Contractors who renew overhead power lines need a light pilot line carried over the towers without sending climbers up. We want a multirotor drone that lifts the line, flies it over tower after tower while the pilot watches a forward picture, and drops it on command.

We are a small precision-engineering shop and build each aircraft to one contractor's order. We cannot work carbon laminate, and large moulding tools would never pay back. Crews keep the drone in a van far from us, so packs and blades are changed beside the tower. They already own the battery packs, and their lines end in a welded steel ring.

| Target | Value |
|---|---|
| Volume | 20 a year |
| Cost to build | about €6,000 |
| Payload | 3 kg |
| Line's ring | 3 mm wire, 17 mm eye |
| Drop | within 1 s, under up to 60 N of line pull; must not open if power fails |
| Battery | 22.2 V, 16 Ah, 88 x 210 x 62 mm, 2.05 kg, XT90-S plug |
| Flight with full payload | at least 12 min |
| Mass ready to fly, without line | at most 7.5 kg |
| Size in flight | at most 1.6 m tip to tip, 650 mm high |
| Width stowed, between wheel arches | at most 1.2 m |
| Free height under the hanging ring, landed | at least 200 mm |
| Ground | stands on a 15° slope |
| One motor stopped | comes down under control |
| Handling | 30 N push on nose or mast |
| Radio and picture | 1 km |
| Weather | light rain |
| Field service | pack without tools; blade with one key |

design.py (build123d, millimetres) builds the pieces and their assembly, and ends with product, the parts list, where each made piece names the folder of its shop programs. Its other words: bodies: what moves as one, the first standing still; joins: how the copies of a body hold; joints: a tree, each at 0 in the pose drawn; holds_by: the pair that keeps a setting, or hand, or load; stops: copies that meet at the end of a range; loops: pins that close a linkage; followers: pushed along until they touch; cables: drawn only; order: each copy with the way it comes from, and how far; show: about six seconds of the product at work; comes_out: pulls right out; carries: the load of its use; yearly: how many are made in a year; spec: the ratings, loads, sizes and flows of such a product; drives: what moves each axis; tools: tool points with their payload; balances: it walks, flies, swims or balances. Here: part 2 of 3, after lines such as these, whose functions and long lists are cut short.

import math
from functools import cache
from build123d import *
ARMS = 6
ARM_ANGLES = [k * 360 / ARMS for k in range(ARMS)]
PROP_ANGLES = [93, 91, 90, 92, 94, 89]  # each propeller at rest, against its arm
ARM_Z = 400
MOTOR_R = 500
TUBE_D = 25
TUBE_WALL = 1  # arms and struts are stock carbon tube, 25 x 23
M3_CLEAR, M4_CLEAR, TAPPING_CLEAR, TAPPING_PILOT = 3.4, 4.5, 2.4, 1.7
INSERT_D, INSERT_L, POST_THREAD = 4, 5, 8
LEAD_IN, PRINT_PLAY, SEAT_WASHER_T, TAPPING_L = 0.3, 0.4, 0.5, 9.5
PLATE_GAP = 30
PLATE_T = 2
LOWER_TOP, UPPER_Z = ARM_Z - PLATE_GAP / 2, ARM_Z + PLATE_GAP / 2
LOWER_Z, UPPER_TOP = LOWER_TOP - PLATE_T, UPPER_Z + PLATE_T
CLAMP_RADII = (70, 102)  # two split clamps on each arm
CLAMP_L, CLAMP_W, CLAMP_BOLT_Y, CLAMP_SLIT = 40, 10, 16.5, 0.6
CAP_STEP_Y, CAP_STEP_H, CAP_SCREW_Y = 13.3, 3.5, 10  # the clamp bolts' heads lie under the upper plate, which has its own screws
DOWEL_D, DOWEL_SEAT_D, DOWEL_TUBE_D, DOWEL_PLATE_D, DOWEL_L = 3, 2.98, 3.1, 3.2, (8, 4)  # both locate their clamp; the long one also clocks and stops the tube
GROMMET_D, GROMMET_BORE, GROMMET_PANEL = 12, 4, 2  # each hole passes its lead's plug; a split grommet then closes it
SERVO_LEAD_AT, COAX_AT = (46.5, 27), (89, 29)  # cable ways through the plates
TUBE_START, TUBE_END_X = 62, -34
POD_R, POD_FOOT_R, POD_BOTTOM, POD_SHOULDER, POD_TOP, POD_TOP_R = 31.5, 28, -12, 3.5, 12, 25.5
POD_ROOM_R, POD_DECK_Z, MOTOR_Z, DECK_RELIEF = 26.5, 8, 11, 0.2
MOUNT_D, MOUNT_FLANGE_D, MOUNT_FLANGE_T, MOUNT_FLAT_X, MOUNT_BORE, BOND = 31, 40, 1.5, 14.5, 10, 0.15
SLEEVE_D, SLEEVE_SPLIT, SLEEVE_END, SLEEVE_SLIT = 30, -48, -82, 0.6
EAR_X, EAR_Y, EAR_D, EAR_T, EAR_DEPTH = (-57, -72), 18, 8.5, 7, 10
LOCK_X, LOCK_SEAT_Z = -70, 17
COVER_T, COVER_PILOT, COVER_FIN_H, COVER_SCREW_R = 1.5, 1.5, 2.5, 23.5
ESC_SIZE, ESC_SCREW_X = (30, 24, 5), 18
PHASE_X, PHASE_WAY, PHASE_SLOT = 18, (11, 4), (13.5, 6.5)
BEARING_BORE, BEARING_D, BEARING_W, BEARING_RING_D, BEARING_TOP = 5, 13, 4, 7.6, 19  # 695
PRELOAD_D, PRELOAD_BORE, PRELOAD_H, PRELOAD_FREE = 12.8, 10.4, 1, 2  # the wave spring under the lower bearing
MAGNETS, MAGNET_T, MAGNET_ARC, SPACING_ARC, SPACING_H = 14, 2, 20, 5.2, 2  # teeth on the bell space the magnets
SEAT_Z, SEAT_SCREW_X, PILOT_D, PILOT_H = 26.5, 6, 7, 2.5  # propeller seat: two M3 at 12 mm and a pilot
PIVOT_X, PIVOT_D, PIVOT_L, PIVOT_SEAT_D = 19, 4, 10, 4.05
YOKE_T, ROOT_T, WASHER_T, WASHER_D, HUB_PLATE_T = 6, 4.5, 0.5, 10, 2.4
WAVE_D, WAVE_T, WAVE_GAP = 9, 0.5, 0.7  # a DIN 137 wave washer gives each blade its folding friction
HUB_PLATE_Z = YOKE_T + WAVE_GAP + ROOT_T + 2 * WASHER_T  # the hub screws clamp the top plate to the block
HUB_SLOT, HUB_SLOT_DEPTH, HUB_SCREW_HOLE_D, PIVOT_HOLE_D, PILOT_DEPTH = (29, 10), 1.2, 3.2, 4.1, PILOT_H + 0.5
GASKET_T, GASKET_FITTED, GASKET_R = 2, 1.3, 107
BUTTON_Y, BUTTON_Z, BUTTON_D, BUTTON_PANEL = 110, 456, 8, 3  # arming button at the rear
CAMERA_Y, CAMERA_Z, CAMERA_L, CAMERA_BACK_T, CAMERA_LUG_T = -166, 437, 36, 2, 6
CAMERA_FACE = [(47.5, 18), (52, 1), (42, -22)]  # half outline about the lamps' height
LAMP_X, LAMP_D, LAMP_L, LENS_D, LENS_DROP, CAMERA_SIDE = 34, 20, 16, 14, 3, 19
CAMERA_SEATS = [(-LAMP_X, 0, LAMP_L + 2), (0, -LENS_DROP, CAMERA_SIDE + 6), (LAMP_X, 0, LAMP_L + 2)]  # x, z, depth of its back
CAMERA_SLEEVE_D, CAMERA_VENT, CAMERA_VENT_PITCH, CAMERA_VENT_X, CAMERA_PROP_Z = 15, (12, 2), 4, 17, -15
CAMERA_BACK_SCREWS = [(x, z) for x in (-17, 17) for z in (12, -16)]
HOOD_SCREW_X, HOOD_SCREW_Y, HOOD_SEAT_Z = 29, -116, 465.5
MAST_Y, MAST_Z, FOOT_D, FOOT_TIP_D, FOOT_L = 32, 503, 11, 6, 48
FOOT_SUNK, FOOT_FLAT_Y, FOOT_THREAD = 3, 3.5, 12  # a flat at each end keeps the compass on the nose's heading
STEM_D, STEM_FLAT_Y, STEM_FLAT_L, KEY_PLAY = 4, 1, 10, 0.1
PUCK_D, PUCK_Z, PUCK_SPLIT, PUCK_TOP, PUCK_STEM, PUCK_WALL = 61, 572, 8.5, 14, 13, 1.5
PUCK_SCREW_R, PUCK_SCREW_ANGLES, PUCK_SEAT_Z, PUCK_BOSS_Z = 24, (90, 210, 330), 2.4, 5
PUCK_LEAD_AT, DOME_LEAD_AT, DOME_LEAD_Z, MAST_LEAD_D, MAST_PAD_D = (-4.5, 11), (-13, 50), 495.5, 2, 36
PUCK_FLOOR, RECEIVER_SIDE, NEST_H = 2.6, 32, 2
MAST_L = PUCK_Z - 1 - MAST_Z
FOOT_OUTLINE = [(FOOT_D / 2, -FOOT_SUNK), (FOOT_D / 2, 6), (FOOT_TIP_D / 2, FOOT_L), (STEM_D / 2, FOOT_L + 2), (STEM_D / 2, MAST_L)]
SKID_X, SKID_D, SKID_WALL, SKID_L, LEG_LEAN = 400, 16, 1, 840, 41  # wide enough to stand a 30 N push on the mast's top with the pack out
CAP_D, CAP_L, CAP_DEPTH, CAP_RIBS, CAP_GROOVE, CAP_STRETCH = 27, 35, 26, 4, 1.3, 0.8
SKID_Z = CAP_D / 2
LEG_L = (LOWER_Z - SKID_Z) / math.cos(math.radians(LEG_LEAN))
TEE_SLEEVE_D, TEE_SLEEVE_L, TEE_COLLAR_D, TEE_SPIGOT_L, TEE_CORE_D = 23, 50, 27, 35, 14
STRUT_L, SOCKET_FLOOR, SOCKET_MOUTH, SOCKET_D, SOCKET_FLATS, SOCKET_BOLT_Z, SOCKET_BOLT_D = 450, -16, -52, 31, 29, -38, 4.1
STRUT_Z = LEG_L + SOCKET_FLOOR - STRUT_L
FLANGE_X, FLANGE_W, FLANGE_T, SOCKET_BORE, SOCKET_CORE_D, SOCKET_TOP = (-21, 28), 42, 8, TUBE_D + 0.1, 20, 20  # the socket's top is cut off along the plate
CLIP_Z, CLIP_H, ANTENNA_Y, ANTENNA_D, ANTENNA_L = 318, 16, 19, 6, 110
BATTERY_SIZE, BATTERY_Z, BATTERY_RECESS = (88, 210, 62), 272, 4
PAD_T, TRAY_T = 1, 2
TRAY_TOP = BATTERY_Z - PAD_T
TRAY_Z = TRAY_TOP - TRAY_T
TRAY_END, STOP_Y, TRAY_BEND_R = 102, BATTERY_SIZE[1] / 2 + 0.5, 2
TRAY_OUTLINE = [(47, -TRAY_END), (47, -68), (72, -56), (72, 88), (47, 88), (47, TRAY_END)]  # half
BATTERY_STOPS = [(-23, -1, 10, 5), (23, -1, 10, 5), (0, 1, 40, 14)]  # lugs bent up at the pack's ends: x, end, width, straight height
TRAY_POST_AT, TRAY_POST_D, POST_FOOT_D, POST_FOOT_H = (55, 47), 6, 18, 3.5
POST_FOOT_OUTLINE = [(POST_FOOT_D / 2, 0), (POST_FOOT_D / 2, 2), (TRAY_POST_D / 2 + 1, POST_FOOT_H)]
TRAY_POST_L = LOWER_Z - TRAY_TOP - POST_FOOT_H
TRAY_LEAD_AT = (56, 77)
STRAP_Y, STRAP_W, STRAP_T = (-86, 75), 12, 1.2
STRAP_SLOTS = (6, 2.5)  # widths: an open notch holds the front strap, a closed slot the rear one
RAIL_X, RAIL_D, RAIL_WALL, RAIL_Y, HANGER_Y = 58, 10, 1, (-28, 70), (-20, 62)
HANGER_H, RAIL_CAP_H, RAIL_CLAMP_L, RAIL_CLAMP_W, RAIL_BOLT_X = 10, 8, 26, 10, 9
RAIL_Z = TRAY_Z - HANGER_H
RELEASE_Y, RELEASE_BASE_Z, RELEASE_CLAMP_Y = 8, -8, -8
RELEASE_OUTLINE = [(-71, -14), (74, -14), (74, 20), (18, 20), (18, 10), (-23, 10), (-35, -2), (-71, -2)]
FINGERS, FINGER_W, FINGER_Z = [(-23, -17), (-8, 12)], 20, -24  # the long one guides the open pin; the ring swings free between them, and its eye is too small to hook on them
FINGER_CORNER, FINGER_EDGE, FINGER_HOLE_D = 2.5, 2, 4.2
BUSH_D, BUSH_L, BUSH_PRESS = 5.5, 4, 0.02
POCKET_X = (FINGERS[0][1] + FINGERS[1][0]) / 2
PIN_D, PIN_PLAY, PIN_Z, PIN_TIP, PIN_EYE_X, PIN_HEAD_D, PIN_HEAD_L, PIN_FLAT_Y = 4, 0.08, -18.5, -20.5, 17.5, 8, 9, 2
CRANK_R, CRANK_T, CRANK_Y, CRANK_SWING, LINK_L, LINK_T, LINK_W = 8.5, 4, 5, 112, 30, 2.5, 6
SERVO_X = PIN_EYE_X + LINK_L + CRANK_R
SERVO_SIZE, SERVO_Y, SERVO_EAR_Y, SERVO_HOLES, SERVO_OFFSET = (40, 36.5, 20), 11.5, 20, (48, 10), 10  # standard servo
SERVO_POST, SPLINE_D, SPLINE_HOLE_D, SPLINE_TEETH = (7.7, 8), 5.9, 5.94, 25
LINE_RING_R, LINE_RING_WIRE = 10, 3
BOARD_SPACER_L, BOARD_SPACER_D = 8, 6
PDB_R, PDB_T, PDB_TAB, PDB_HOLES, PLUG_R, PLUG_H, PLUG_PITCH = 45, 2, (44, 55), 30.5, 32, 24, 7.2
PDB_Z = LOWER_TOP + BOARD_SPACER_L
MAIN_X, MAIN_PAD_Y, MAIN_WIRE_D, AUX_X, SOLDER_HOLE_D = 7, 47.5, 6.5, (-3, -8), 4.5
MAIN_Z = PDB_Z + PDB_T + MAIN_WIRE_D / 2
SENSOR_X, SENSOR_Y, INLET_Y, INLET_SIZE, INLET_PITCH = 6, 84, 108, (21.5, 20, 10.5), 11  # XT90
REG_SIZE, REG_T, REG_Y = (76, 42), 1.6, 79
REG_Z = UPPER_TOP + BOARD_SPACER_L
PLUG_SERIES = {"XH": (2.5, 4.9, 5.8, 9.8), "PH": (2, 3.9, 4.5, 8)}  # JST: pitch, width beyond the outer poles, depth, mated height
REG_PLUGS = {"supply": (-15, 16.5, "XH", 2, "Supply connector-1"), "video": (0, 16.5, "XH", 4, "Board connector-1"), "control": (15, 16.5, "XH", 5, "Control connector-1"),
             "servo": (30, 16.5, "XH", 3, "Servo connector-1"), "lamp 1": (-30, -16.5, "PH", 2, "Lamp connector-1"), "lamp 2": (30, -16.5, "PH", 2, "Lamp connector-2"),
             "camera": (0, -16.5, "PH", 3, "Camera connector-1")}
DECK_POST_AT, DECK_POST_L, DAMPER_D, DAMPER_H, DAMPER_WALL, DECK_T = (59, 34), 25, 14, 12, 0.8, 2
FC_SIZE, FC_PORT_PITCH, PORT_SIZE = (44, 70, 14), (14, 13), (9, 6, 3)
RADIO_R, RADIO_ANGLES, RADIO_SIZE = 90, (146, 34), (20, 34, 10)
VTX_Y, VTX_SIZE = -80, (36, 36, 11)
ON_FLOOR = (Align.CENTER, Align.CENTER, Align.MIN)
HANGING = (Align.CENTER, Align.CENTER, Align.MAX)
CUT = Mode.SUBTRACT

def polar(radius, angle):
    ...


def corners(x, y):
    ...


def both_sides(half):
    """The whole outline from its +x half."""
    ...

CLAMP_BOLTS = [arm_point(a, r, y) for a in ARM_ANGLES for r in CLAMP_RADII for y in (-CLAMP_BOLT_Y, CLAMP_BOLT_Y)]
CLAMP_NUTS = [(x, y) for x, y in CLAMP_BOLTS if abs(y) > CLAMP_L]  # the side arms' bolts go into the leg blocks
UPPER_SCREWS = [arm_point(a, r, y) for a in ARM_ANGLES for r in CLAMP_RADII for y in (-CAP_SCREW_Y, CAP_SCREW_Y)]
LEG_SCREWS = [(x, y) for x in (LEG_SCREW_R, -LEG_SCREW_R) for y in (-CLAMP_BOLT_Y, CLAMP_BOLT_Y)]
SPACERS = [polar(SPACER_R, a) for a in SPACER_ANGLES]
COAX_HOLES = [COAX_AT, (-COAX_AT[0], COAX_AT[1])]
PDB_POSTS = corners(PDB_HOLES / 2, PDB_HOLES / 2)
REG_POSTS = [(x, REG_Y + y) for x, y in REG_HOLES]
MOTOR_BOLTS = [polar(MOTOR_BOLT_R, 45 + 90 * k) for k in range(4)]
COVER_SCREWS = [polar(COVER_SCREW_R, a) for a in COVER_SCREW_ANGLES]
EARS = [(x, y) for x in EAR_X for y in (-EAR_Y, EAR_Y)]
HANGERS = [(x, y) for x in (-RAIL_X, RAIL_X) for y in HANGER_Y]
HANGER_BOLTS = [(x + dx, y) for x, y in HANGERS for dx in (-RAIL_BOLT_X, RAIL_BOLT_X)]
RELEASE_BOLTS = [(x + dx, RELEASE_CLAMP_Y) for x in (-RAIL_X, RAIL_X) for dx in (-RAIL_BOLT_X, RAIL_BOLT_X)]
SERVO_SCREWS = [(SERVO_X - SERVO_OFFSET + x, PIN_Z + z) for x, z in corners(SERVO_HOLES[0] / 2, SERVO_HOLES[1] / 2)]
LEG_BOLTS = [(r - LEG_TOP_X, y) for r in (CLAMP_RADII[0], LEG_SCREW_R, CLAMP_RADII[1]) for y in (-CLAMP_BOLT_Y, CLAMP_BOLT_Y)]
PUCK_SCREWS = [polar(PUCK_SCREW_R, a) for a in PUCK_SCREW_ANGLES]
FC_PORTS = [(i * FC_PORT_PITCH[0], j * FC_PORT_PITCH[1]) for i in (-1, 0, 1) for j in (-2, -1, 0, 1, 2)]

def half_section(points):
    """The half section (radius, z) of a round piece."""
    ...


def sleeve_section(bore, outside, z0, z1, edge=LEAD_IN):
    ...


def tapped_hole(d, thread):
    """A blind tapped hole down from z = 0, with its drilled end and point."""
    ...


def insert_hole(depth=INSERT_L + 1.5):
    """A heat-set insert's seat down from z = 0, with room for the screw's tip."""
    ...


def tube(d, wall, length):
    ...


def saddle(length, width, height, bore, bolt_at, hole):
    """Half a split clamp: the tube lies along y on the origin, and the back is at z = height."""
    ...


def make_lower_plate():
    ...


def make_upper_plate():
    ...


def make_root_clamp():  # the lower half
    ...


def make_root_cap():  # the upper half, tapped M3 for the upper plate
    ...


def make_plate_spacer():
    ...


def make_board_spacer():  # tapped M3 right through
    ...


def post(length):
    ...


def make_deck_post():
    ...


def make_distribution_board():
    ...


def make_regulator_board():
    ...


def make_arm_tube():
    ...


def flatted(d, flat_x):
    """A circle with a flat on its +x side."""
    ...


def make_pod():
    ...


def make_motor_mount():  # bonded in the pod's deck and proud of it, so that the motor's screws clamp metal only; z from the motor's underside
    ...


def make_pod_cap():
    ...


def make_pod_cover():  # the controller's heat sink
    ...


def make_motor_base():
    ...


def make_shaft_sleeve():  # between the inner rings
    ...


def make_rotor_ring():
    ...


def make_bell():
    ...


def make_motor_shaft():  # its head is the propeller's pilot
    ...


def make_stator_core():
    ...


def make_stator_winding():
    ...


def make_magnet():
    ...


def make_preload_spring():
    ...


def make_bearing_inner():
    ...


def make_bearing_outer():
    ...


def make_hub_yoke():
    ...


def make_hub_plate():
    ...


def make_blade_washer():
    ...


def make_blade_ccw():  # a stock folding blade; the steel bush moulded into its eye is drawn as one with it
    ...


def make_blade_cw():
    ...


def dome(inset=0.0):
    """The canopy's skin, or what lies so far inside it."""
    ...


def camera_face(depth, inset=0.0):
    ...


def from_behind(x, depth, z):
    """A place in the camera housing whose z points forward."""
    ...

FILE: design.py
def make_camera_housing():  # origin: the face, between the lamps
    lug_y, top = HOOD_SCREW_Y - CAMERA_Y, CAMERA_FACE[0][1]
    with BuildPart() as part:
        extrude(camera_face(0), CAMERA_L, dir=(0, 1, 0))
        chamfer(part.faces().sort_by(Axis.Y)[0].edges(), 0.8)
        extrude(camera_face(6, 2), CAMERA_L, dir=(0, 1, 0), mode=CUT)
        with BuildSketch(Plane.XZ):  # a shallow recess round each lamp
            with Locations((-LAMP_X, -1.5), (LAMP_X, -1.5)):
                RegularPolygon(15.5, 6, rotation=30)
            add(camera_face(0, 2.5).faces()[0].moved(Rot(-90, 0, 0)), mode=Mode.INTERSECT)
        extrude(amount=-1.5, mode=CUT)
        with Locations([from_behind(x, 0, 0) for x in (-LAMP_X, LAMP_X)]):
            Hole(LAMP_D / 2 + 0.2, 8)
        with Locations(from_behind(0, 0, -LENS_DROP)):
            CounterSinkHole(LENS_D / 2 + 0.2, LENS_D / 2 + 1.5, 8, 90)
        with Locations(from_behind(0, 6, -LENS_DROP)):  # the camera's nest
            Box(CAMERA_SIDE + 3.4, CAMERA_SIDE + 3.4, 8, align=HANGING)
            Box(CAMERA_SIDE + 0.4, CAMERA_SIDE + 0.4, 8, align=HANGING, mode=CUT)
        with Locations([from_behind(x, CAMERA_L, z) for x, z in CAMERA_BACK_SCREWS]):
            Cylinder(4.2, CAMERA_L - 6, align=ON_FLOOR)
            Cylinder(TAPPING_PILOT / 2, TAPPING_L, align=ON_FLOOR, mode=CUT)
        with BuildSketch(Plane.XY.offset(CAMERA_FACE[-1][1])):  # air inlets and drains under the lamps
            with Locations([(s * (LAMP_X - k * CAMERA_VENT_PITCH), CAMERA_L / 2) for s in (-1, 1) for k in range(3)]):
                SlotOverall(*CAMERA_VENT, rotation=90)
        extrude(amount=3, mode=CUT)
        with BuildSketch(Plane.XY.offset(top)):  # lugs under the hood
            with Locations([(x, lug_y - 10) for x in (-HOOD_SCREW_X, HOOD_SCREW_X)]):
                SlotCenterToCenter(20, 10, rotation=90)
        extrude(amount=-CAMERA_LUG_T)
        with Locations([(x, lug_y, top) for x in (-HOOD_SCREW_X, HOOD_SCREW_X)]):
            add(insert_hole(CAMERA_LUG_T), mode=CUT)
    return part.part


def make_camera_back():  # its sleeves hold lamps and camera in their seats
    with BuildPart() as part:
        extrude(camera_face(CAMERA_L), CAMERA_BACK_T, dir=(0, 1, 0))
        with Locations(from_behind(0, CAMERA_L, CAMERA_PROP_Z)):  # a stop against the canopy takes a push down on the nose
            Cylinder(4.5, 16, align=HANGING)
        with Locations((0, -CAMERA_Y, -CAMERA_Z)):
            add(dome(-PRINT_PLAY), mode=CUT)
        with BuildSketch(Plane.XZ.offset(-CAMERA_L)):  # air outlets, under the hood
            with Locations([(s * CAMERA_VENT_X + k * CAMERA_VENT_PITCH, 0) for s in (-1, 1) for k in (-1, 0, 1)]):
                SlotOverall(*CAMERA_VENT, rotation=90)
        extrude(amount=-CAMERA_BACK_T, mode=CUT)
        for x, z, depth in CAMERA_SEATS:
            with Locations(from_behind(x, CAMERA_L, z)):
                add(tube(CAMERA_SLEEVE_D, 1.5, CAMERA_L - depth - GASKET_FITTED))
                Hole(CAMERA_SLEEVE_D / 2 - 1.5, CAMERA_BACK_T)  # passes the lead's plug
        with Locations([from_behind(x, CAMERA_L, z) for x, z in CAMERA_BACK_SCREWS]):
            Hole(TAPPING_CLEAR / 2, CAMERA_BACK_T)
        with Locations([(x, CAMERA_L, CAMERA_FACE[0][1]) for x in (-HOOD_SCREW_X, HOOD_SCREW_X)]):
            Box(10 + 2 * PRINT_PLAY, 10, CAMERA_LUG_T + PRINT_PLAY, align=HANGING, mode=CUT)
    return part.part


def make_camera_pad():  # keeps a lamp or the camera pressed into its seat
    return tube(CAMERA_SLEEVE_D, 2.5, GASKET_T)


def make_mast_foot():  # one piece with its stem
    with BuildPart() as part:
        revolve(half_section([(0, -FOOT_SUNK), *FOOT_OUTLINE, (0, MAST_L)]), Axis.Z)
        for y, top, length in ((FOOT_FLAT_Y, 0, FOOT_SUNK), (STEM_FLAT_Y, MAST_L, STEM_FLAT_L)):
            with Locations((0, y, top)):
                Box(FOOT_D, FOOT_D, length, align=(Align.CENTER, Align.MIN, Align.MAX), mode=CUT)
        with Locations(Pos(0, 0, -FOOT_SUNK) * Rot(180, 0, 0)):
            add(tapped_hole(4, FOOT_THREAD), mode=CUT)
    return part.part


def make_puck_base():
    R, w, bore = PUCK_D / 2 - 0.5, PUCK_WALL, STEM_D + 2 * KEY_PLAY
    with BuildPart() as part:
        revolve(half_section([(0, -PUCK_STEM), (3.2, -PUCK_STEM), (4.5, -8), (10, 0), (R - 8, 1), (R - 1, 4), (R, PUCK_SPLIT), (R - w, PUCK_SPLIT), (R - w - 0.8, 5),
                              (R - 8.5, PUCK_FLOOR), (0, PUCK_FLOOR)]), Axis.Z)
        with BuildSketch(Plane.XY.offset(-1)):  # the stem's keyed socket
            add(flatted(bore, STEM_FLAT_Y + KEY_PLAY), rotation=90)
        extrude(amount=-PUCK_STEM, mode=CUT)
        with Locations((0, 0, -0.5 - STEM_FLAT_L)):
            Cylinder(bore / 2, PUCK_STEM, align=HANGING, mode=CUT)
        with BuildSketch(Plane.XY.offset(PUCK_FLOOR - 0.5)):  # the receiver's nest
            RectangleRounded(RECEIVER_SIDE + 2.8, RECEIVER_SIDE + 2.8, 4.4)
            RectangleRounded(RECEIVER_SIDE + PRINT_PLAY, RECEIVER_SIDE + PRINT_PLAY, 3.2, mode=CUT)
        extrude(amount=NEST_H + 0.5)
        with Locations([(x, y, PUCK_SEAT_Z) for x, y in PUCK_SCREWS]):
            Cylinder(3.4, PUCK_BOSS_Z - PUCK_SEAT_Z, align=ON_FLOOR)
            Cylinder(2.3, 3, align=HANGING, mode=CUT)
            Hole(TAPPING_CLEAR / 2)
        with Locations((*PUCK_LEAD_AT, PUCK_FLOOR)):  # the receiver's socket looks down through this window
            Box(PORT_SIZE[0] + PRINT_PLAY, PORT_SIZE[1] + PRINT_PLAY, PUCK_STEM, align=HANGING, mode=CUT)
    return part.part


def make_puck_cap():
    R, w = PUCK_D / 2, PUCK_WALL
    with BuildPart() as part:
        with BuildSketch(Plane.XZ) as section:
            Polygon((R, PUCK_SPLIT), (R, PUCK_TOP - 1.5), (R - 12, PUCK_TOP), (0, PUCK_TOP), (0, PUCK_TOP - w), (R - 12, PUCK_TOP - w), (R - 3.4, PUCK_TOP - 2.6),
                    (R - 3.4, PUCK_SPLIT - 1), (R - 2.5, PUCK_SPLIT - 1), (R - 2.2, PUCK_SPLIT), align=None)
            fillet(section.vertices().group_by(Axis.X)[-1].sort_by(Axis.Y)[-1], 2)
        revolve(axis=Axis.Z)
        with Locations([(x, y, PUCK_BOSS_Z) for x, y in PUCK_SCREWS]):
            Cylinder(2.6, PUCK_TOP - PUCK_BOSS_Z - 1.3, align=ON_FLOOR)
            Cylinder(TAPPING_PILOT / 2, PUCK_SEAT_Z + TAPPING_L + 0.5 - PUCK_BOSS_Z, align=ON_FLOOR, mode=CUT)
    return part.part


# ---------------------------------------------------------------- legs
LEG_FACE = Plane(Rot(0, LEG_LEAN, 0))  # the leg block's face against the lower plate


def make_leg_block():
    with BuildPart() as part:
        with BuildSketch(LEG_FACE.offset(-FLANGE_T)):
            with Locations((sum(FLANGE_X) / 2, 0)):
                RectangleRounded(FLANGE_X[1] - FLANGE_X[0], FLANGE_W, 4)
        extrude(amount=2 * FLANGE_T)
        with BuildSketch(Plane.XY.offset(SOCKET_MOUTH)):
            Circle(SOCKET_D / 2)
            Rectangle(SOCKET_D, SOCKET_FLATS, mode=Mode.INTERSECT)
        extrude(amount=SOCKET_TOP - SOCKET_MOUTH)
        split(bisect_by=LEG_FACE, keep=Keep.BOTTOM)
        r, core = SOCKET_BORE / 2, SOCKET_CORE_D / 2
        revolve(half_section([(0, SOCKET_TOP), (core, SOCKET_TOP), (core, SOCKET_FLOOR), (r, SOCKET_FLOOR), (r, SOCKET_MOUTH + 0.5), (r + 0.5, SOCKET_MOUTH), (0, SOCKET_MOUTH)]), Axis.Z, mode=CUT)
        with Locations((0, 0, SOCKET_BOLT_Z)):
            Cylinder(SOCKET_BOLT_D / 2, FLANGE_W, rotation=(90, 0, 0), mode=CUT)
        with Locations([LEG_FACE * Pos(x, y) for x, y in LEG_BOLTS]):  # tapped M3 through the flange
            Hole(1.5, 12)
    return part.part


def make_strut():
    with BuildPart() as part:
        add(tube(TUBE_D, TUBE_WALL, STRUT_L))
        with Locations((0, 0, STRUT_L + SOCKET_BOLT_Z - SOCKET_FLOOR)):
            Cylinder(SOCKET_BOLT_D / 2, 2 * TUBE_D, rotation=(90, 0, 0), mode=CUT)
    return part.part


def make_tee():
    spigot, top = (TUBE_D - PRINT_PLAY) / 2 - TUBE_WALL, STRUT_Z + TEE_SPIGOT_L
    with BuildPart() as part:
        Cylinder(TEE_SLEEVE_D / 2, TEE_SLEEVE_L, rotation=(90, 0, 0))
        chamfer(part.edges().filter_by(GeomType.CIRCLE), 1.5)
        revolve(half_section([(0, 0), (TEE_SLEEVE_D / 2 - 0.5, 0), (TEE_COLLAR_D / 2, 9), (TEE_COLLAR_D / 2, STRUT_Z), (spigot, STRUT_Z), (spigot, top - 1), (spigot - 1, top),
                              (TEE_CORE_D / 2, top), (TEE_CORE_D / 2, 12), (0, 12)]), Axis.Z)  # the spigot
        Cylinder((SKID_D + PRINT_PLAY) / 2, TEE_SLEEVE_L, rotation=(90, 0, 0), mode=CUT)
    return part.part


def make_skid():
    return tube(SKID_D, SKID_WALL, SKID_L)


def make_skid_cap():  # the mouth is at z = 0
    R, pitch = CAP_D / 2, (CAP_L - 5) / CAP_RIBS
    with BuildPart() as part:
        with BuildSketch(Plane.XZ):
            with BuildLine():
                for k in range(CAP_RIBS):
                    ThreePointArc((R - CAP_GROOVE, k * pitch), (R, (k + 0.5) * pitch), (R - CAP_GROOVE, (k + 1) * pitch))
                RadiusArc((R - CAP_GROOVE, CAP_RIBS * pitch), (R - 8, CAP_L), -8)
                bore = (SKID_D - CAP_STRETCH) / 2
                Polyline((R - 8, CAP_L), (0, CAP_L), (0, CAP_DEPTH + 4), (bore - 2, CAP_DEPTH + 4), (bore - 2, CAP_DEPTH), (bore, CAP_DEPTH), (bore, 1), (bore + 1, 0), (R - CAP_GROOVE, 0))
            make_face()
        revolve(axis=Axis.Z)
    return part.part


def make_antenna_clip():
    with BuildPart() as part:
        with BuildSketch():
            Circle(TUBE_D / 2 + 4)
            Polygon((0, 0), (TUBE_D, -3), (TUBE_D, TUBE_D), (-TUBE_D * 0.7, TUBE_D), align=None, mode=Mode.INTERSECT)
            with Locations((0, ANTENNA_Y)):
                Circle(ANTENNA_D / 2 + 2)
                Circle((ANTENNA_D + PRINT_PLAY) / 2, mode=CUT)
            Circle(TUBE_D / 2 + 0.05, mode=CUT)
        extrude(amount=CLIP_H)
    return part.part


# ---------------------------------------------------------------- tray and rails
def tray_windows():
    with BuildSketch() as sketch:
        with GridLocations(36, 58, 2, 3):
            RectangleRounded(26, 46, 6)
    return sketch.sketch


def tray_floor():
    with BuildSketch() as sketch:
        Polygon(*both_sides(TRAY_OUTLINE), align=None)
        fillet(sketch.vertices(), 3)
        add(tray_windows(), mode=CUT)
        with Locations(corners(*TRAY_POST_AT) + HANGER_BOLTS):
            Circle(M3_CLEAR / 2, mode=CUT)
        with Locations(TRAY_LEAD_AT):
            Circle(GROMMET_D / 2, mode=CUT)
        for y, width in zip(STRAP_Y, STRAP_SLOTS):
            with Locations([(s * (BATTERY_SIZE[0] + width) / 2, y) for s in (-1, 1)]):
                RectangleRounded(width, STRAP_W + 2, 1, mode=CUT)
    return sketch.sketch


def make_tray():
    bend_y, axis_z = STOP_Y - TRAY_BEND_R, TRAY_T + TRAY_BEND_R
    with BuildPart() as part:
        extrude(tray_floor(), TRAY_T)
        for x, end, width, height in BATTERY_STOPS:
            with BuildSketch(Plane((x, 0, 0), (0, end, 0), (end, 0, 0))):
                with BuildLine():
                    Polyline((bend_y, TRAY_T), (TRAY_END, TRAY_T), (TRAY_END, 0), (bend_y, 0))
                    RadiusArc((bend_y, 0), (STOP_Y + TRAY_T, axis_z), -axis_z)
                    Polyline((STOP_Y + TRAY_T, axis_z), (STOP_Y + TRAY_T, axis_z + height), (STOP_Y, axis_z + height), (STOP_Y, axis_z))
                    RadiusArc((STOP_Y, axis_z), (bend_y, TRAY_T), TRAY_BEND_R)
                make_face()
            extrude(amount=width / 2, both=True)
    return part.part


def make_battery_pad():
    with BuildPart() as part:
        with BuildSketch():
            RectangleRounded(BATTERY_SIZE[0] - 0.4, 2 * TRAY_END, 3)
        extrude(amount=PAD_T)
        extrude(tray_windows(), PAD_T, mode=CUT)
    return part.part


def make_tray_post():
    return post(TRAY_POST_L)


def make_post_foot():
    with BuildPart() as part:
        revolve(half_section([(M3_CLEAR / 2, 0), *POST_FOOT_OUTLINE, (M3_CLEAR / 2, POST_FOOT_H)]), Axis.Z)
    return part.part


def make_rail():
    return tube(RAIL_D, RAIL_WALL, RAIL_Y[1] - RAIL_Y[0])


def make_rail_hanger():
    return saddle(RAIL_CLAMP_L, RAIL_CLAMP_W, HANGER_H, RAIL_D, RAIL_BOLT_X, M3_CLEAR)


def make_rail_cap():  # tapped M3
    return saddle(RAIL_CLAMP_L, RAIL_CLAMP_W, RAIL_CAP_H, RAIL_D, RAIL_BOLT_X, 3)


# ---------------------------------------------------------------- line release
SERVO_POST_X = [SERVO_X - SERVO_OFFSET + side * (SERVO_SIZE[0] + SERVO_POST[0] + 0.6) / 2 for side in (-1, 1)]
SERVO_POST_Z = PIN_Z - SERVO_SIZE[2] / 2


def make_release_body():
    with BuildPart() as part:
        with BuildSketch(Plane.XY.offset(RELEASE_BASE_Z)) as outline:
            Polygon(*RELEASE_OUTLINE, align=None)
            fillet([v for v in outline.vertices() if v.Y < 0 or (v.X, v.Y) == RELEASE_OUTLINE[4]], 3.5)
        extrude(amount=-RELEASE_BASE_Z - CLAMP_SLIT / 2)
        with BuildSketch(Plane.XY.offset(RELEASE_BASE_Z)):
            for x0, x1 in FINGERS:
                with Locations(((x0 + x1) / 2, 0)):
                    RectangleRounded(x1 - x0, FINGER_W, FINGER_CORNER)
        extrude(amount=FINGER_Z - RELEASE_BASE_Z)
        fillet(part.edges().group_by(Axis.Z)[0], FINGER_EDGE)
        with Locations([(x, SERVO_EAR_Y, RELEASE_BASE_Z) for x in SERVO_POST_X]):
            Box(*SERVO_POST, RELEASE_BASE_Z - SERVO_POST_Z, align=(Align.CENTER, Align.MAX, Align.MAX))
        with Locations((-RAIL_X, 0), (RAIL_X, 0)):
            Cylinder(RAIL_D / 2, 60, rotation=(90, 0, 0), mode=CUT)
        for (x0, x1), bore in zip(FINGERS, (FINGER_HOLE_D, BUSH_D)):
            with Locations(((x0 + x1) / 2, 0, PIN_Z)):
                Cylinder(bore / 2, x1 - x0 + 2, rotation=(0, 90, 0), mode=CUT)
        with Locations(RELEASE_BOLTS):
            Hole(M3_CLEAR / 2)
        with Locations([Pos(x, SERVO_EAR_Y, z) * Rot(-90, 0, 0) for x, z in SERVO_SCREWS]):
            Hole(1.5, SERVO_POST[1])
    return part.part


def pin_outline():
    r, R, neck, end = (PIN_D - PIN_PLAY) / 2, PIN_HEAD_D / 2, PIN_EYE_X - PIN_HEAD_L / 2, PIN_EYE_X + PIN_HEAD_L / 2
    return [(r - 0.8, PIN_TIP), (r, PIN_TIP + 0.8), (r, neck), (R, neck), (R, end - 0.5), (R - 0.5, end)]


def make_release_pin():  # lies along its own z
    outline = pin_outline()
    with BuildPart() as part:
        revolve(half_section([(0, PIN_TIP), *outline, (0, outline[-1][1])]), Axis.Z)
        with Locations(Pos(0, PIN_FLAT_Y, PIN_EYE_X) * Rot(-90, 0, 0)):
            Box(2 * PIN_HEAD_D, PIN_HEAD_L, PIN_HEAD_D, align=ON_FLOOR, mode=CUT)
            Hole(1.5)
    return part.part


def make_release_link():
    with BuildPart() as part:
        with BuildSketch() as outline:
            SlotCenterPoint((LINK_L / 2, 0), (0, 0), LINK_W)
            with Locations((0, 0), (LINK_L, 0)):
                Circle(4)
            fillet([v for v in outline.vertices() if abs(v.Y) > 1], 4)
        extrude(amount=LINK_T)
        with Locations((0, 0), (LINK_L, 0)):
            Hole(PIVOT_HOLE_D / 2)
    return part.part


def spline_outline(d):
    """The 25-tooth spline of a standard servo."""
    return [polar(d / 2 - 0.25 * (k % 2), k * 180 / SPLINE_TEETH) for k in range(2 * SPLINE_TEETH)]


def make_release_crank():
    with BuildPart() as part:
        with BuildSketch() as outline:
            Circle(5.5)
            SlotCenterPoint((-CRANK_R / 2, 0), (0, 0), 8)
            fillet([v for v in outline.vertices() if abs(v.Y) > 1 and v.X > -CRANK_R / 2], 4)
            Polygon(*spline_outline(SPLINE_HOLE_D), align=None, mode=CUT)
        extrude(amount=CRANK_T)
        with Locations((-CRANK_R, 0)):
            Hole(1.5)
    return part.part


# ---------------------------------------------------------------- bought units
def rounded_block(size, radius):
    with BuildPart() as part:
        with BuildSketch():
            RectangleRounded(size[0], size[1], radius)
        extrude(amount=size[2])
    return part.part


def make_speed_controller():
    with BuildPart() as part:
        with BuildSketch():  # heat spreader with two ears
            RectangleRounded(*ESC_SIZE[:2], 1)
            SlotCenterToCenter(2 * ESC_SCREW_X, 4.6)
        extrude(amount=1)
        Box(*ESC_SIZE, align=ON_FLOOR)
        with Locations((PHASE_X - 4, 0, ESC_SIZE[2])):  # phase terminals
            Box(2.5, 13, 1, align=ON_FLOOR)
        with Locations((0, -7.5, ESC_SIZE[2] + 3.5), (0, 7.5, ESC_SIZE[2] + 3.5)):  # capacitors
            Cylinder(4, 14, rotation=(0, 90, 0))
        with Locations((-ESC_SIZE[0] / 2 + 2, 0, ESC_SIZE[2])):  # supply and signal terminals
            Box(4, 12, 8, align=ON_FLOOR)
        with Locations((-ESC_SCREW_X, 0), (ESC_SCREW_X, 0)):
            Hole(1.1)
    return part.part


def make_battery():
    w, l, h = BATTERY_SIZE
    with BuildPart() as part:
        Box(w, l, h, align=ON_FLOOR)
        fillet(part.edges().filter_by(Axis.Y), 3)
        with BuildSketch(Plane.XZ.offset(l / 2)):
            with Locations((0, h / 2)):
                RectangleRounded(w - 14, h - 14, 13)
        extrude(amount=-BATTERY_RECESS, mode=CUT)
    return part.part


def make_battery_gauge():
    with BuildPart() as part:
        add(rounded_block((29, 13, 3), 4))
        with BuildSketch(Plane.XY.offset(3)):
            with GridLocations(8, 0, 3, 1):
                RectangleRounded(7, 6, 1.5)
        extrude(amount=-1, mode=CUT)
    return part.part


def make_strap():
    with BuildPart() as part:
        with BuildSketch(Plane.XZ):
            height = BATTERY_Z + BATTERY_SIZE[2] - TRAY_Z
            with Locations((0, height / 2)):
                RectangleRounded(BATTERY_SIZE[0] + 2 * STRAP_T, height + 2 * STRAP_T, STRAP_T + 0.5)
                Rectangle(BATTERY_SIZE[0], height, mode=CUT)
        extrude(amount=STRAP_W / 2, both=True)
    return part.part


def make_buckle():
    with BuildPart() as part:
        add(rounded_block((24, STRAP_W + 2, 2), 2))
        with Locations((2, 0)):
            Box(5, STRAP_W - 1, 5, mode=CUT)
    return part.part


def make_servo_case():
    w, l, h = SERVO_SIZE
    with BuildPart() as part:
        with Locations((SERVO_X - SERVO_OFFSET, SERVO_Y, PIN_Z)):
            Box(w, l, h, align=(Align.CENTER, Align.MIN, Align.CENTER))
        fillet(part.edges().filter_by(Axis.Y), 1.5)
        with Locations((SERVO_X - SERVO_OFFSET, SERVO_EAR_Y, PIN_Z)):
            Box(SERVO_HOLES[0] + 6.5, 2.5, h - 2, align=(Align.CENTER, Align.MIN, Align.CENTER))
        with Locations([Pos(x, SERVO_EAR_Y + 2.5, z) * Rot(-90, 0, 0) for x, z in SERVO_SCREWS]):
            Hole(M3_CLEAR / 2, 2.5)
        with Locations(Pos(SERVO_X, SERVO_Y, PIN_Z) * Rot(90, 0, 0)):
            Hole(4.05, 6)
    return part.part


def make_servo_output():  # z points into the case from the crank's outer face
    with BuildPart() as part:
        with BuildSketch(Plane.XY.offset(0.3)):
            Polygon(*spline_outline(SPLINE_D), align=None)
        extrude(amount=CRANK_T - 0.3)
        with Locations((0, 0, CRANK_T)):
            Cylinder(4, SERVO_Y + 5.9 - CRANK_Y - CRANK_T, align=ON_FLOOR)
        Cylinder(1.5, 7.5, align=ON_FLOOR, mode=CUT)
    return part.part


def make_line_ring():
    with BuildPart() as part:
        Torus(LINE_RING_R, LINE_RING_WIRE / 2)
    return part.part


def make_lamp():
    with BuildPart() as part:
        revolve(half_section([(0, 0), (LAMP_D / 2 - 1, 0), (LAMP_D / 2, 1), (LAMP_D / 2, 4), (LAMP_D / 2 + 1.5, 4), (LAMP_D / 2 + 1.5, LAMP_L), (0, LAMP_L)]), Axis.Z)
        with Locations((0, 0), *(polar(6, 60 * k) for k in range(6))):  # the cells of its lens
            Cone(2.7, 1.2, 1, align=ON_FLOOR, mode=CUT)
    return part.part


def make_camera():
    with BuildPart() as part:
        Box(CAMERA_SIDE, CAMERA_SIDE, CAMERA_SIDE, align=ON_FLOOR)
        revolve(half_section([(0, 0), (LENS_D / 2, 0), (LENS_D / 2, -5), (LENS_D / 2 - 1, -5), (3, -3.5), (0, -4.3)]), Axis.Z)
    return part.part


def make_satellite_receiver():
    with BuildPart() as part:
        add(rounded_block((RECEIVER_SIDE, RECEIVER_SIDE, 3), 3))
        Box(25, 25, 7.5, align=ON_FLOOR)
        with Locations(PUCK_LEAD_AT):
            Box(*PORT_SIZE, align=HANGING)
    return part.part


def make_flight_controller():
    with BuildPart() as part:
        add(rounded_block(FC_SIZE, 4))
        with Locations([(x, y, FC_SIZE[2]) for x, y in FC_PORTS]):
            Box(*PORT_SIZE, align=ON_FLOOR)
    return part.part


def make_radio():
    with BuildPart() as part:
        add(rounded_block(RADIO_SIZE, 2))
        with Locations((0, 0, RADIO_SIZE[2])):
            Box(*PORT_SIZE, align=ON_FLOOR)
    return part.part


def make_video_transmitter():
    w, l, h = VTX_SIZE
    with BuildPart() as part:
        add(rounded_block(VTX_SIZE, 2))
        with Locations([(x, 0, h) for x in (-11, -7, 7, 11)]):
            Box(2, l, 6, mode=CUT)
        with Locations((w / 2 - 3, l / 2 - 4, h - 1)):  # stub antenna
            Cylinder(2.5, 34, align=ON_FLOOR)
    return part.part


def make_current_sensor():
    with BuildPart() as part:
        Box(17, 10, 22, align=ON_FLOOR)
        with Locations((0, 0, MAIN_Z - LOWER_TOP)):
            Cylinder(MAIN_WIRE_D / 2 + 0.75, 10, rotation=(90, 0, 0), mode=CUT)
    return part.part


def keyed_block(w, t, length):
    """A two-pole connector's body, with two bevelled corners as its key."""
    with BuildPart() as part:
        Box(w, t, length, align=ON_FLOOR)
        chamfer(part.edges().filter_by(Axis.Z).group_by(Axis.X)[0], t / 4)
    return part.part


def make_arm_socket():
    with BuildPart() as part:
        add(keyed_block(15.6, 8.2, 16))
        with Locations((0, 0, 8)):
            add(keyed_block(13.7, 6.3, 8), mode=CUT)
    return part.part


def make_arm_plug():
    with BuildPart() as part:
        with Locations((0, 0, 8)):
            add(keyed_block(13.6, 6.2, 8))
        with Locations((0, 0, 16)):
            add(keyed_block(15.6, 8.2, PLUG_H - 16))
    return part.part


def make_battery_socket():
    w, l, h = INLET_SIZE
    with BuildPart() as part:
        add(keyed_block(w, h, l))
        with Locations((0, 0, l / 2)):
            add(keyed_block(w - 1.9, h - 1.9, l / 2), mode=CUT)
    return part.part


def make_battery_plug():
    w, l, h = INLET_SIZE
    with BuildPart() as part:
        with Locations((0, 0, l / 2)):
            add(keyed_block(w - 2, h - 2, l / 2))
        with Locations((0, 0, l)):
            add(keyed_block(w, h, 16))
    return part.part


def small_plug(name):
    """A header of the regulator board with its plug in it."""
    _, _, series, poles, _ = REG_PLUGS[name]
    pitch, ends, depth, height = PLUG_SERIES[series]
    span = pitch * (poles - 1)
    with BuildPart() as part:
        Box(span + ends, depth, height, align=ON_FLOOR)
        with Locations((-span / 2, -depth / 2, height), (span / 2, -depth / 2, height)):
            Box(1, 1.2, 6, align=HANGING, mode=CUT)
    return part.part


def make_damper():  # a thin hollow ball between a stud and a nut
    neck, low, high = 3.5, 1.5, DAMPER_H - 1.5
    with BuildPart() as part:
        with BuildSketch(Plane.XZ):
            with BuildLine():
                Polyline((0, low + DAMPER_WALL), (0, -6), (1.5, -6), (1.5, 0), (neck, 0), (neck, low))
                ThreePointArc((neck, low), (DAMPER_D / 2, DAMPER_H / 2), (neck, high))
                Polyline((neck, high), (neck, DAMPER_H), (1.5, DAMPER_H), (1.5, DAMPER_H - 5), (neck - 1, DAMPER_H - 5), (neck - 1, high - DAMPER_WALL), (neck, high - DAMPER_WALL))
                ThreePointArc((neck, high - DAMPER_WALL), (DAMPER_D / 2 - DAMPER_WALL, DAMPER_H / 2), (neck, low + DAMPER_WALL))
                Line((neck, low + DAMPER_WALL), (0, low + DAMPER_WALL))
            make_face()
        revolve(axis=Axis.Z)
    return part.part


def grommet(bore=GROMMET_BORE):  # its slit closes in the hole and is left out
    r, b, panel = GROMMET_D / 2, bore / 2, GROMMET_PANEL
    with BuildPart() as part:
        revolve(half_section([(b, -1.2), (r, -1.2), (r + 0.7, 0), (r, 0), (r, panel), (r + 1, panel), (r + 1, panel + 1), (b, panel + 1)]), Axis.Z)
    return part.part


def make_antenna():
    with BuildPart() as part:
        Cylinder(ANTENNA_D / 2, ANTENNA_L, align=ON_FLOOR)
        fillet(part.edges().sort_by(Axis.Z)[0], 2)
    return part.part


def make_button():
    with BuildPart() as part:
        revolve(half_section([(0, -14), (BUTTON_D / 2, -14), (BUTTON_D / 2, 0), (5.5, 0), (5.5, 1), (4.5, 1.8), (2.8, 1.8), (2.8, 3.5), (0, 3.5)]), Axis.Z)
        with Locations((-2, 0, -14), (2, 0, -14)):
            Box(1.6, 0.5, 5, align=HANGING)
    return part.part


def make_button_nut():
    with BuildPart() as part:
        with BuildSketch():
            RegularPolygon(5, 6, major_radius=False)
            Circle(BUTTON_D / 2, mode=CUT)
        extrude(amount=2.5)
    return part.part

# ---------------------------------------------------------------- fasteners
def screw(head, shank, key):
    """From the half outlines of head and shank, with a hexagon socket."""
    top = head[-1][1]
    with BuildPart() as part:
        revolve(half_section([(0, shank[0][1]), *shank, *head, (0, top)]), Axis.Z)
        with BuildSketch(Plane.XY.offset(top)):
            RegularPolygon(key / 2, 6, major_radius=False)
        extrude(amount=-0.55 * top, mode=CUT)
    return part.part


def shank(d, length):
    return [(0.38 * d, -length), (d / 2, -length + 0.12 * d), (d / 2, 0)]


def cap_screw(d, length):  # ISO 4762
    head, key = {2: (3.8, 1.5), 3: (5.5, 2.5), 4: (7, 3)}[d]
    return screw([(head / 2, 0), (head / 2, 0.9 * d), (head / 2 - 0.1 * d, d)], shank(d, length), key)


def button_screw(d, length):  # ISO 7380
    head, high, key = {3: (5.7, 1.65, 2), 4: (7.6, 2.2, 2.5)}[d]
    return screw([(head / 2, 0), (head / 2, 0.15 * high), (0.43 * head, 0.48 * high), (0.33 * head, 0.8 * high), (0.22 * head, high)], shank(d, length), key)


def shoulder_screw(shoulder, thread):  # 4 mm shoulder, M3 thread, low head
    return screw([(3.25, 0), (3.25, 1.2), (2.9, 1.5)], [(x, z - shoulder) for x, z in shank(3, thread)] + [(PIVOT_D / 2, -shoulder), (PIVOT_D / 2, 0)], 2)


def tapping_screw(length):  # 2.2 mm, pan head
    with BuildPart() as part:
        revolve(half_section([(0, -length), (0.2, -length), (1.1, -length + 1.76), (1.1, 0), (2.1, 0), (2.1, 1.06), (1.4, 1.83), (0, 1.83)]), Axis.Z)
        with Locations((0, 0, 1.83)):
            Box(2.2, 0.5, 1, align=HANGING, mode=CUT)
            Box(0.5, 2.2, 1, align=HANGING, mode=CUT)
    return part.part


def dowel(length):  # ISO 2338
    with BuildPart() as part:
        revolve(sleeve_section(0, DOWEL_D, 0, length), Axis.Z)
    return part.part


def make_insert():
    with BuildPart() as part:
        revolve(sleeve_section(3, INSERT_D, -INSERT_L, 0, 0.1), Axis.Z)
    return part.part


def lock_nut(d):  # ISO 10511
    flats, hexagon, high = {3: (5.5, 2.4, 4), 4: (7, 3.2, 5)}[d]
    with BuildPart() as part:
        with BuildSketch():
            RegularPolygon(flats / 2, 6, major_radius=False)
        extrude(amount=hexagon)
        with Locations((0, 0, hexagon)):
            Cone(0.47 * flats, 0.4 * flats, high - hexagon, align=ON_FLOOR)
        Hole(d / 2)
    return part.part


# ---------------------------------------------------------------- places
K = range(ARMS)
SIDES = (1, -1)
FLIP, TO_REAR, TO_FRONT = Rot(180, 0, 0), Rot(-90, 0, 0), Rot(90, 0, 0)  # where a piece's +z then points
ARM_AT = [Rot(0, 0, a) * Pos(0, 0, ARM_Z) for a in ARM_ANGLES]
POD_AT = [arm * Pos(MOTOR_R, 0, 0) for arm in ARM_AT]
MOTOR_AT = [pod * Pos(0, 0, MOTOR_Z) for pod in POD_AT]
ROTOR_AT = [motor * Rot(0, 0, a) for motor, a in zip(MOTOR_AT, PROP_ANGLES)]
PROP_AT = [rotor * Pos(0, 0, SEAT_Z) for rotor in ROTOR_AT]
PIVOT_AT = [[prop * Rot(0, 0, a) * Pos(PIVOT_X, 0, 0) for a in (0, 180)] for prop in PROP_AT]
BLADE_Z = HUB_PLATE_Z - WASHER_T - ROOT_T / 2
CLAMP_AT = [arm * Pos(r, 0, 0) * Rot(0, 0, 90) for arm in ARM_AT for r in CLAMP_RADII]
REG_PLUG_AT = {name: Pos(x, REG_Y + y, REG_Z + REG_T) for name, (x, y, *_) in REG_PLUGS.items()}
MOUNT_Z, DOWEL_Z = POD_DECK_Z - MOUNT_FLANGE_T, 0.2 - PLATE_GAP / 2 - PLATE_T
LEG_AT = [Pos(s * SKID_X, 0, SKID_Z) * Rot(0, -s * LEG_LEAN, 0) for s in SIDES]
BLOCK_AT = [leg * Pos(0, 0, LEG_L) * Rot(0, 0, a) for leg, a in zip(LEG_AT, (0, 180))]
RELEASE_AT = Pos(0, RELEASE_Y, RAIL_Z)
CAMERA_AT, PUCK_AT = Pos(0, CAMERA_Y, CAMERA_Z), Pos(0, MAST_Y, PUCK_Z)
RADIO_AT = [Rot(0, 0, a) * Pos(RADIO_R, 0, UPPER_TOP) for a in RADIO_ANGLES]
INLET_AT = Pos(0, INLET_Y - INLET_SIZE[1] / 2, MAIN_Z) * TO_REAR
PLUG_AT = [Rot(0, 0, a) * Pos(PLUG_R, 0, PDB_Z + PDB_T) * Rot(0, 0, 90) for a in ARM_ANGLES]
BOARD_POSTS = [(x, y, LOWER_TOP) for x, y in PDB_POSTS] + [(x, y, UPPER_TOP) for x, y in REG_POSTS]
ESC_Z, BATTERY_TOP, ANTENNA_TOP = POD_BOTTOM + COVER_PILOT, BATTERY_Z + BATTERY_SIZE[2], CLIP_Z + CLIP_H + 14
RING_Z = PIN_Z + (PIN_D - PIN_PLAY + LINE_RING_WIRE) / 2 - LINE_RING_R

if __name__ == "__main__":
    root_clamp, root_cap, plate_spacer, board_spacer, deck_post = make_root_clamp(), make_root_cap(), make_plate_spacer(), make_board_spacer(), make_deck_post()
    arm_tube, pod, pod_cap, pod_cover, controller = make_arm_tube(), make_pod(), make_pod_cap(), make_pod_cover(), make_speed_controller()
    motor_base, stator_core, winding, magnet = make_motor_base(), make_stator_core(), make_stator_winding(), make_magnet()
    rotor_ring, bell, shaft, motor_mount, preload_spring = make_rotor_ring(), make_bell(), make_motor_shaft(), make_motor_mount(), make_preload_spring()
    inner_ring, outer_ring, shaft_sleeve = make_bearing_inner(), make_bearing_outer(), make_shaft_sleeve()
    yoke, hub_plate, blade_washer, blade_ccw, blade_cw = make_hub_yoke(), make_hub_plate(), make_blade_washer(), make_blade_ccw(), make_blade_cw()
    leg_block, strut, tee, skid, skid_cap, clip, antenna = make_leg_block(), make_strut(), make_tee(), make_skid(), make_skid_cap(), make_antenna_clip(), make_antenna()
    tray_post, post_foot, rail, hanger, rail_cap = make_tray_post(), make_post_foot(), make_rail(), make_rail_hanger(), make_rail_cap()
    lamp, camera_pad, radio, damper, strap, buckle = make_lamp(), make_camera_pad(), make_radio(), make_damper(), make_strap(), make_buckle()
    arm_socket, arm_plug, lamp_plug, split_grommet = make_arm_socket(), make_arm_plug(), small_plug("lamp 1"), grommet()
    arm_dowel, clamp_dowel = (dowel(length) for length in DOWEL_L)
    wave_washer, bush = tube(WAVE_D, (WAVE_D - PIVOT_D - 0.3) / 2, WAVE_T), tube(BUSH_D + BUSH_PRESS, (BUSH_D + BUSH_PRESS - PIN_D) / 2, BUSH_L)
    insert, washer, nut3, nut4 = make_insert(), tube(7, 1.9, SEAT_WASHER_T), lock_nut(3), lock_nut(4)
    cap3 = {length: cap_screw(3, length) for length in (8, 14, 35, 40)}
    button3 = {length: button_screw(3, length) for length in (5, 6, 8, 10, 12, 16, 18, 20)}
    cap2, cap4, tapping, pivot_screw, link_screw = cap_screw(2, 5), cap_screw(4, 35), tapping_screw(TAPPING_L), shoulder_screw(PIVOT_L, 4), shoulder_screw(3, 4)
    assembly = Compound(children=[
        Pos(0, 0, LOWER_Z) * make_lower_plate(),  # Lower plate-1
        Pos(0, 0, UPPER_Z) * make_upper_plate(),  # Upper plate-1
        *[at * FLIP * root_clamp for at in CLAMP_AT],  # Root clamp
        *[at * root_cap for at in CLAMP_AT],  # Root cap
        *[at * Pos(0, 0, DOWEL_Z) * arm_dowel for at in CLAMP_AT[::2]],  # Arm dowel
        *[at * Pos(0, 0, DOWEL_Z) * clamp_dowel for at in CLAMP_AT[1::2]],  # Clamp dowel
        *[Pos(x, y, UPPER_TOP) * washer for x, y in UPPER_SCREWS],  # Upper plate washer
        *[Pos(x, y, UPPER_TOP + SEAT_WASHER_T) * button3[8] for x, y in UPPER_SCREWS],  # Upper plate screw
        *[Pos(x, y, UPPER_Z - CAP_STEP_H) * cap3[35] for x, y in CLAMP_BOLTS],  # Clamp bolt
        *[Pos(x, y, LOWER_Z) * FLIP * washer for x, y in CLAMP_NUTS],  # Clamp nut washer
        *[Pos(x, y, LOWER_Z - SEAT_WASHER_T) * FLIP * nut3 for x, y in CLAMP_NUTS],  # Clamp nut
        *[Pos(x, y, LOWER_TOP) * plate_spacer for x, y in SPACERS],  # Plate spacer
        *[Pos(x, y, z) * split_grommet for z, holes in ((LOWER_Z, [SERVO_LEAD_AT, *COAX_HOLES]), (UPPER_Z, COAX_HOLES)) for x, y in holes],  # Plate grommet
        *[arm * Pos(TUBE_START, 0, 0) * Rot(0, 90, 180) * arm_tube for arm in ARM_AT],  # Arm tube
        *[at * pod for at in POD_AT],  # Pod
        *[at * pod_cap for at in POD_AT],  # Pod cap
        *[at * Pos(x, y, -SLEEVE_SLIT / 2) * insert for at in POD_AT for x, y in EARS],  # Pod insert
        *[at * Pos(x, y, SLEEVE_SLIT / 2 + EAR_T) * button3[12] for at in POD_AT for x, y in EARS],  # Pod clamp screw
        *[at * Pos(LOCK_X, 0, LOCK_SEAT_Z) * tapping for at in POD_AT],  # Pod locking screw
        *[at * Pos(0, 0, POD_BOTTOM) * pod_cover for at in POD_AT],  # Pod cover
        *[at * Pos(x, y, POD_BOTTOM - COVER_T) * FLIP * tapping for at in POD_AT for x, y in COVER_SCREWS],  # Cover screw
        *[at * Pos(0, 0, ESC_Z) * controller for at in POD_AT],  # Speed controller
        *[at * Pos(s * ESC_SCREW_X, 0, ESC_Z + 1) * cap2 for at in POD_AT for s in SIDES],  # Speed controller screw
        *[at * motor_base for at in MOTOR_AT],  # Motor base
        *[at * motor_mount for at in MOTOR_AT],  # Motor mount
        *[at * Pos(x, y, MOUNT_Z) * FLIP * button3[10] for at in POD_AT for x, y in MOTOR_BOLTS],  # Motor screw
        *[at * stator_core for at in MOTOR_AT],  # Motor stator
        *[at * winding for at in MOTOR_AT],  # Motor winding
        *[at * Pos(0, 0, z) * outer_ring for at in MOTOR_AT for z in (BEARING_TOP - BEARING_W, 0)],  # Bearing outer ring
        *[at * Pos(0, 0, z) * inner_ring for at in MOTOR_AT for z in (BEARING_TOP - BEARING_W, 0)],  # Bearing inner ring
        *[at * Pos(0, 0, -PRELOAD_H) * preload_spring for at in MOTOR_AT],  # Bearing wave washer
        *[at * shaft_sleeve for at in MOTOR_AT],  # Shaft sleeve
        *[at * rotor_ring for at in ROTOR_AT],  # Rotor ring
        *[at * Rot(0, 0, 360 * m / MAGNETS - MAGNET_ARC / 2) * magnet for at in ROTOR_AT for m in range(MAGNETS)],  # Rotor magnet
        *[at * bell for at in ROTOR_AT],  # Bell
        *[at * shaft for at in ROTOR_AT],  # Motor shaft
        *[at * FLIP * washer for at in ROTOR_AT],  # Shaft washer
        *[at * FLIP * Pos(0, 0, SEAT_WASHER_T) * button3[6] for at in ROTOR_AT],  # Shaft screw
        *[at * yoke for at in PROP_AT],  # Hub yoke
        *[at * Pos(0, 0, HUB_PLATE_Z) * hub_plate for at in PROP_AT],  # Hub plate
        *[at * Pos(s * SEAT_SCREW_X, 0, HUB_PLATE_Z + HUB_PLATE_T - HUB_SLOT_DEPTH) * button3[18] for at in PROP_AT for s in SIDES],  # Hub screw
        *[at * Pos(0, 0, YOKE_T) * wave_washer for pair in PIVOT_AT for at in pair],  # Blade wave washer
        *[at * Pos(0, 0, z) * blade_washer for pair in PIVOT_AT for z in (YOKE_T + WAVE_GAP, HUB_PLATE_Z - WASHER_T) for at in pair],  # Blade washer
        *[at * Pos(0, 0, BLADE_Z) * blade_ccw for pair in PIVOT_AT[::2] for at in pair],  # Blade CCW
        *[at * Pos(0, 0, BLADE_Z) * blade_cw for pair in PIVOT_AT[1::2] for at in pair],  # Blade CW
        *[at * Pos(0, 0, HUB_PLATE_Z + HUB_PLATE_T) * pivot_screw for pair in PIVOT_AT for at in pair],  # Blade screw
        *[at * leg_block for at in BLOCK_AT],  # Leg block
        *[Pos(x, y, LOWER_TOP) * cap3[8] for x, y in LEG_SCREWS],  # Leg block screw
        *[at * Pos(0, SOCKET_FLATS / 2, SOCKET_BOLT_Z) * TO_REAR * cap4 for at in BLOCK_AT],  # Leg bolt
        *[at * Pos(0, -SOCKET_FLATS / 2, SOCKET_BOLT_Z) * TO_FRONT * nut4 for at in BLOCK_AT],  # Leg nut
        *[at * Pos(0, 0, STRUT_Z) * strut for at in LEG_AT],  # Strut
        *[at * tee for at in LEG_AT],  # Tee
        *[at * TO_REAR * Pos(0, 0, -SKID_L / 2) * skid for at in LEG_AT],  # Skid
        *[at * TO_FRONT * Pos(0, 0, SKID_L / 2 - CAP_DEPTH) * skid_cap for at in LEG_AT],  # Front skid cap
        *[at * TO_REAR * Pos(0, 0, SKID_L / 2 - CAP_DEPTH) * skid_cap for at in LEG_AT],  # Rear skid cap
        *[at * Pos(0, 0, CLIP_Z + CLIP_H / 2) * Rot(0, a, 0) * Pos(0, 0, -CLIP_H / 2) * clip for at, a in zip(LEG_AT, (0, 180))],  # Antenna clip
        *[at * Pos(0, ANTENNA_Y, ANTENNA_TOP - ANTENNA_L) * antenna for at in LEG_AT],  # Antenna
        Pos(0, 0, TRAY_Z) * make_tray(),  # Tray-1
        Pos(0, 0, TRAY_TOP) * make_battery_pad(),  # Battery pad-1
        Pos(*TRAY_LEAD_AT, TRAY_Z) * split_grommet,  # Tray grommet-1
        *[Pos(x, y, TRAY_TOP) * post_foot for x, y in corners(*TRAY_POST_AT)],  # Post foot
        *[Pos(x, y, TRAY_TOP + POST_FOOT_H) * tray_post for x, y in corners(*TRAY_POST_AT)],  # Tray post
        *[Pos(x, y, TRAY_Z) * FLIP * button3[12] for x, y in corners(*TRAY_POST_AT)],  # Tray screw
        *[Pos(x, y, LOWER_TOP) * cap3[8] for x, y in corners(*TRAY_POST_AT)],  # Post screw
        Pos(0, 0, BATTERY_Z) * make_battery(),  # Battery-1
        Pos(0, BATTERY_RECESS - BATTERY_SIZE[1] / 2, BATTERY_Z + BATTERY_SIZE[2] / 2) * TO_FRONT * make_battery_gauge(),  # Battery gauge-1
        *[Pos(0, y, TRAY_Z) * strap for y in STRAP_Y],  # Battery strap
        *[Pos(0, y, BATTERY_TOP + STRAP_T) * buckle for y in STRAP_Y],  # Strap buckle
        *[Pos(s * RAIL_X, RAIL_Y[0], RAIL_Z) * TO_REAR * rail for s in SIDES[::-1]],  # Rail
        *[Pos(x, y, RAIL_Z) * hanger for x, y in HANGERS],  # Rail hanger
        *[Pos(x, y, RAIL_Z) * FLIP * rail_cap for x, y in HANGERS],  # Rail cap
        *[RELEASE_AT * Pos(s * RAIL_X, RELEASE_CLAMP_Y, 0) * rail_cap for s in SIDES[::-1]],  # Rail cap
        *[Pos(x, y, TRAY_TOP) * button3[20] for x, y in HANGER_BOLTS],  # Hanger screw
        RELEASE_AT * make_release_body(),  # Release body-1
        *[RELEASE_AT * Pos(x, 0, PIN_Z) * Rot(0, 90, 0) * bush for x in (FINGERS[1][0] + 0.3, FINGERS[1][1] - BUSH_L - 0.3)],  # Release bush
        *[RELEASE_AT * Pos(x, y, RELEASE_BASE_Z) * FLIP * cap3[14] for x, y in RELEASE_BOLTS],  # Release clamp screw
        RELEASE_AT * make_servo_case(),  # Servo case-1
        RELEASE_AT * Pos(SERVO_X, CRANK_Y, PIN_Z) * TO_REAR * make_servo_output(),  # Servo output-1
        *[RELEASE_AT * Pos(x, SERVO_EAR_Y + 2.5, z) * TO_REAR * cap3[8] for x, z in SERVO_SCREWS],  # Servo screw
        RELEASE_AT * Pos(SERVO_X, CRANK_Y, PIN_Z) * TO_REAR * make_release_crank(),  # Release crank-1
        RELEASE_AT * Pos(SERVO_X, CRANK_Y, PIN_Z) * TO_FRONT * washer,  # Crank washer-1
        RELEASE_AT * Pos(SERVO_X, CRANK_Y - SEAT_WASHER_T, PIN_Z) * TO_FRONT * button3[6],  # Crank screw-1
        RELEASE_AT * Pos(PIN_EYE_X, (PIN_FLAT_Y + CRANK_Y - LINK_T) / 2, PIN_Z) * TO_REAR * make_release_link(),  # Release link-1
        RELEASE_AT * Pos(0, 0, PIN_Z) * Rot(0, 90, 0) * make_release_pin(),  # Release pin-1
        RELEASE_AT * Pos(SERVO_X - CRANK_R, PIN_FLAT_Y, PIN_Z) * TO_FRONT * link_screw,  # Link screw-1
        RELEASE_AT * Pos(PIN_EYE_X, CRANK_Y, PIN_Z) * TO_REAR * link_screw,  # Link screw-2
        RELEASE_AT * Pos(POCKET_X, 0, RING_Z) * Rot(0, 90, 0) * make_line_ring(),  # Line ring-1
        Pos(0, 0, PDB_Z) * make_distribution_board(),  # Distribution board-1
        Pos(0, REG_Y, REG_Z) * make_regulator_board(),  # Regulator board-1
        *[Pos(at) * board_spacer for at in BOARD_POSTS],  # Board spacer
        *[Pos(at) * Pos(0, 0, BOARD_SPACER_L + t) * button3[5] for at, t in zip(BOARD_POSTS, 4 * [PDB_T] + 4 * [REG_T])],  # Board screw
        *[Pos(at) * Pos(0, 0, -PLATE_T) * FLIP * button3[6] for at in BOARD_POSTS],  # Board spacer screw
        *[at * arm_socket for at in PLUG_AT],  # Arm socket
        *[at * arm_plug for at in PLUG_AT],  # Arm plug
        REG_PLUG_AT["supply"] * small_plug("supply"),  # Supply connector-1
        REG_PLUG_AT["video"] * small_plug("video"),  # Board connector-1
        REG_PLUG_AT["control"] * small_plug("control"),  # Control connector-1
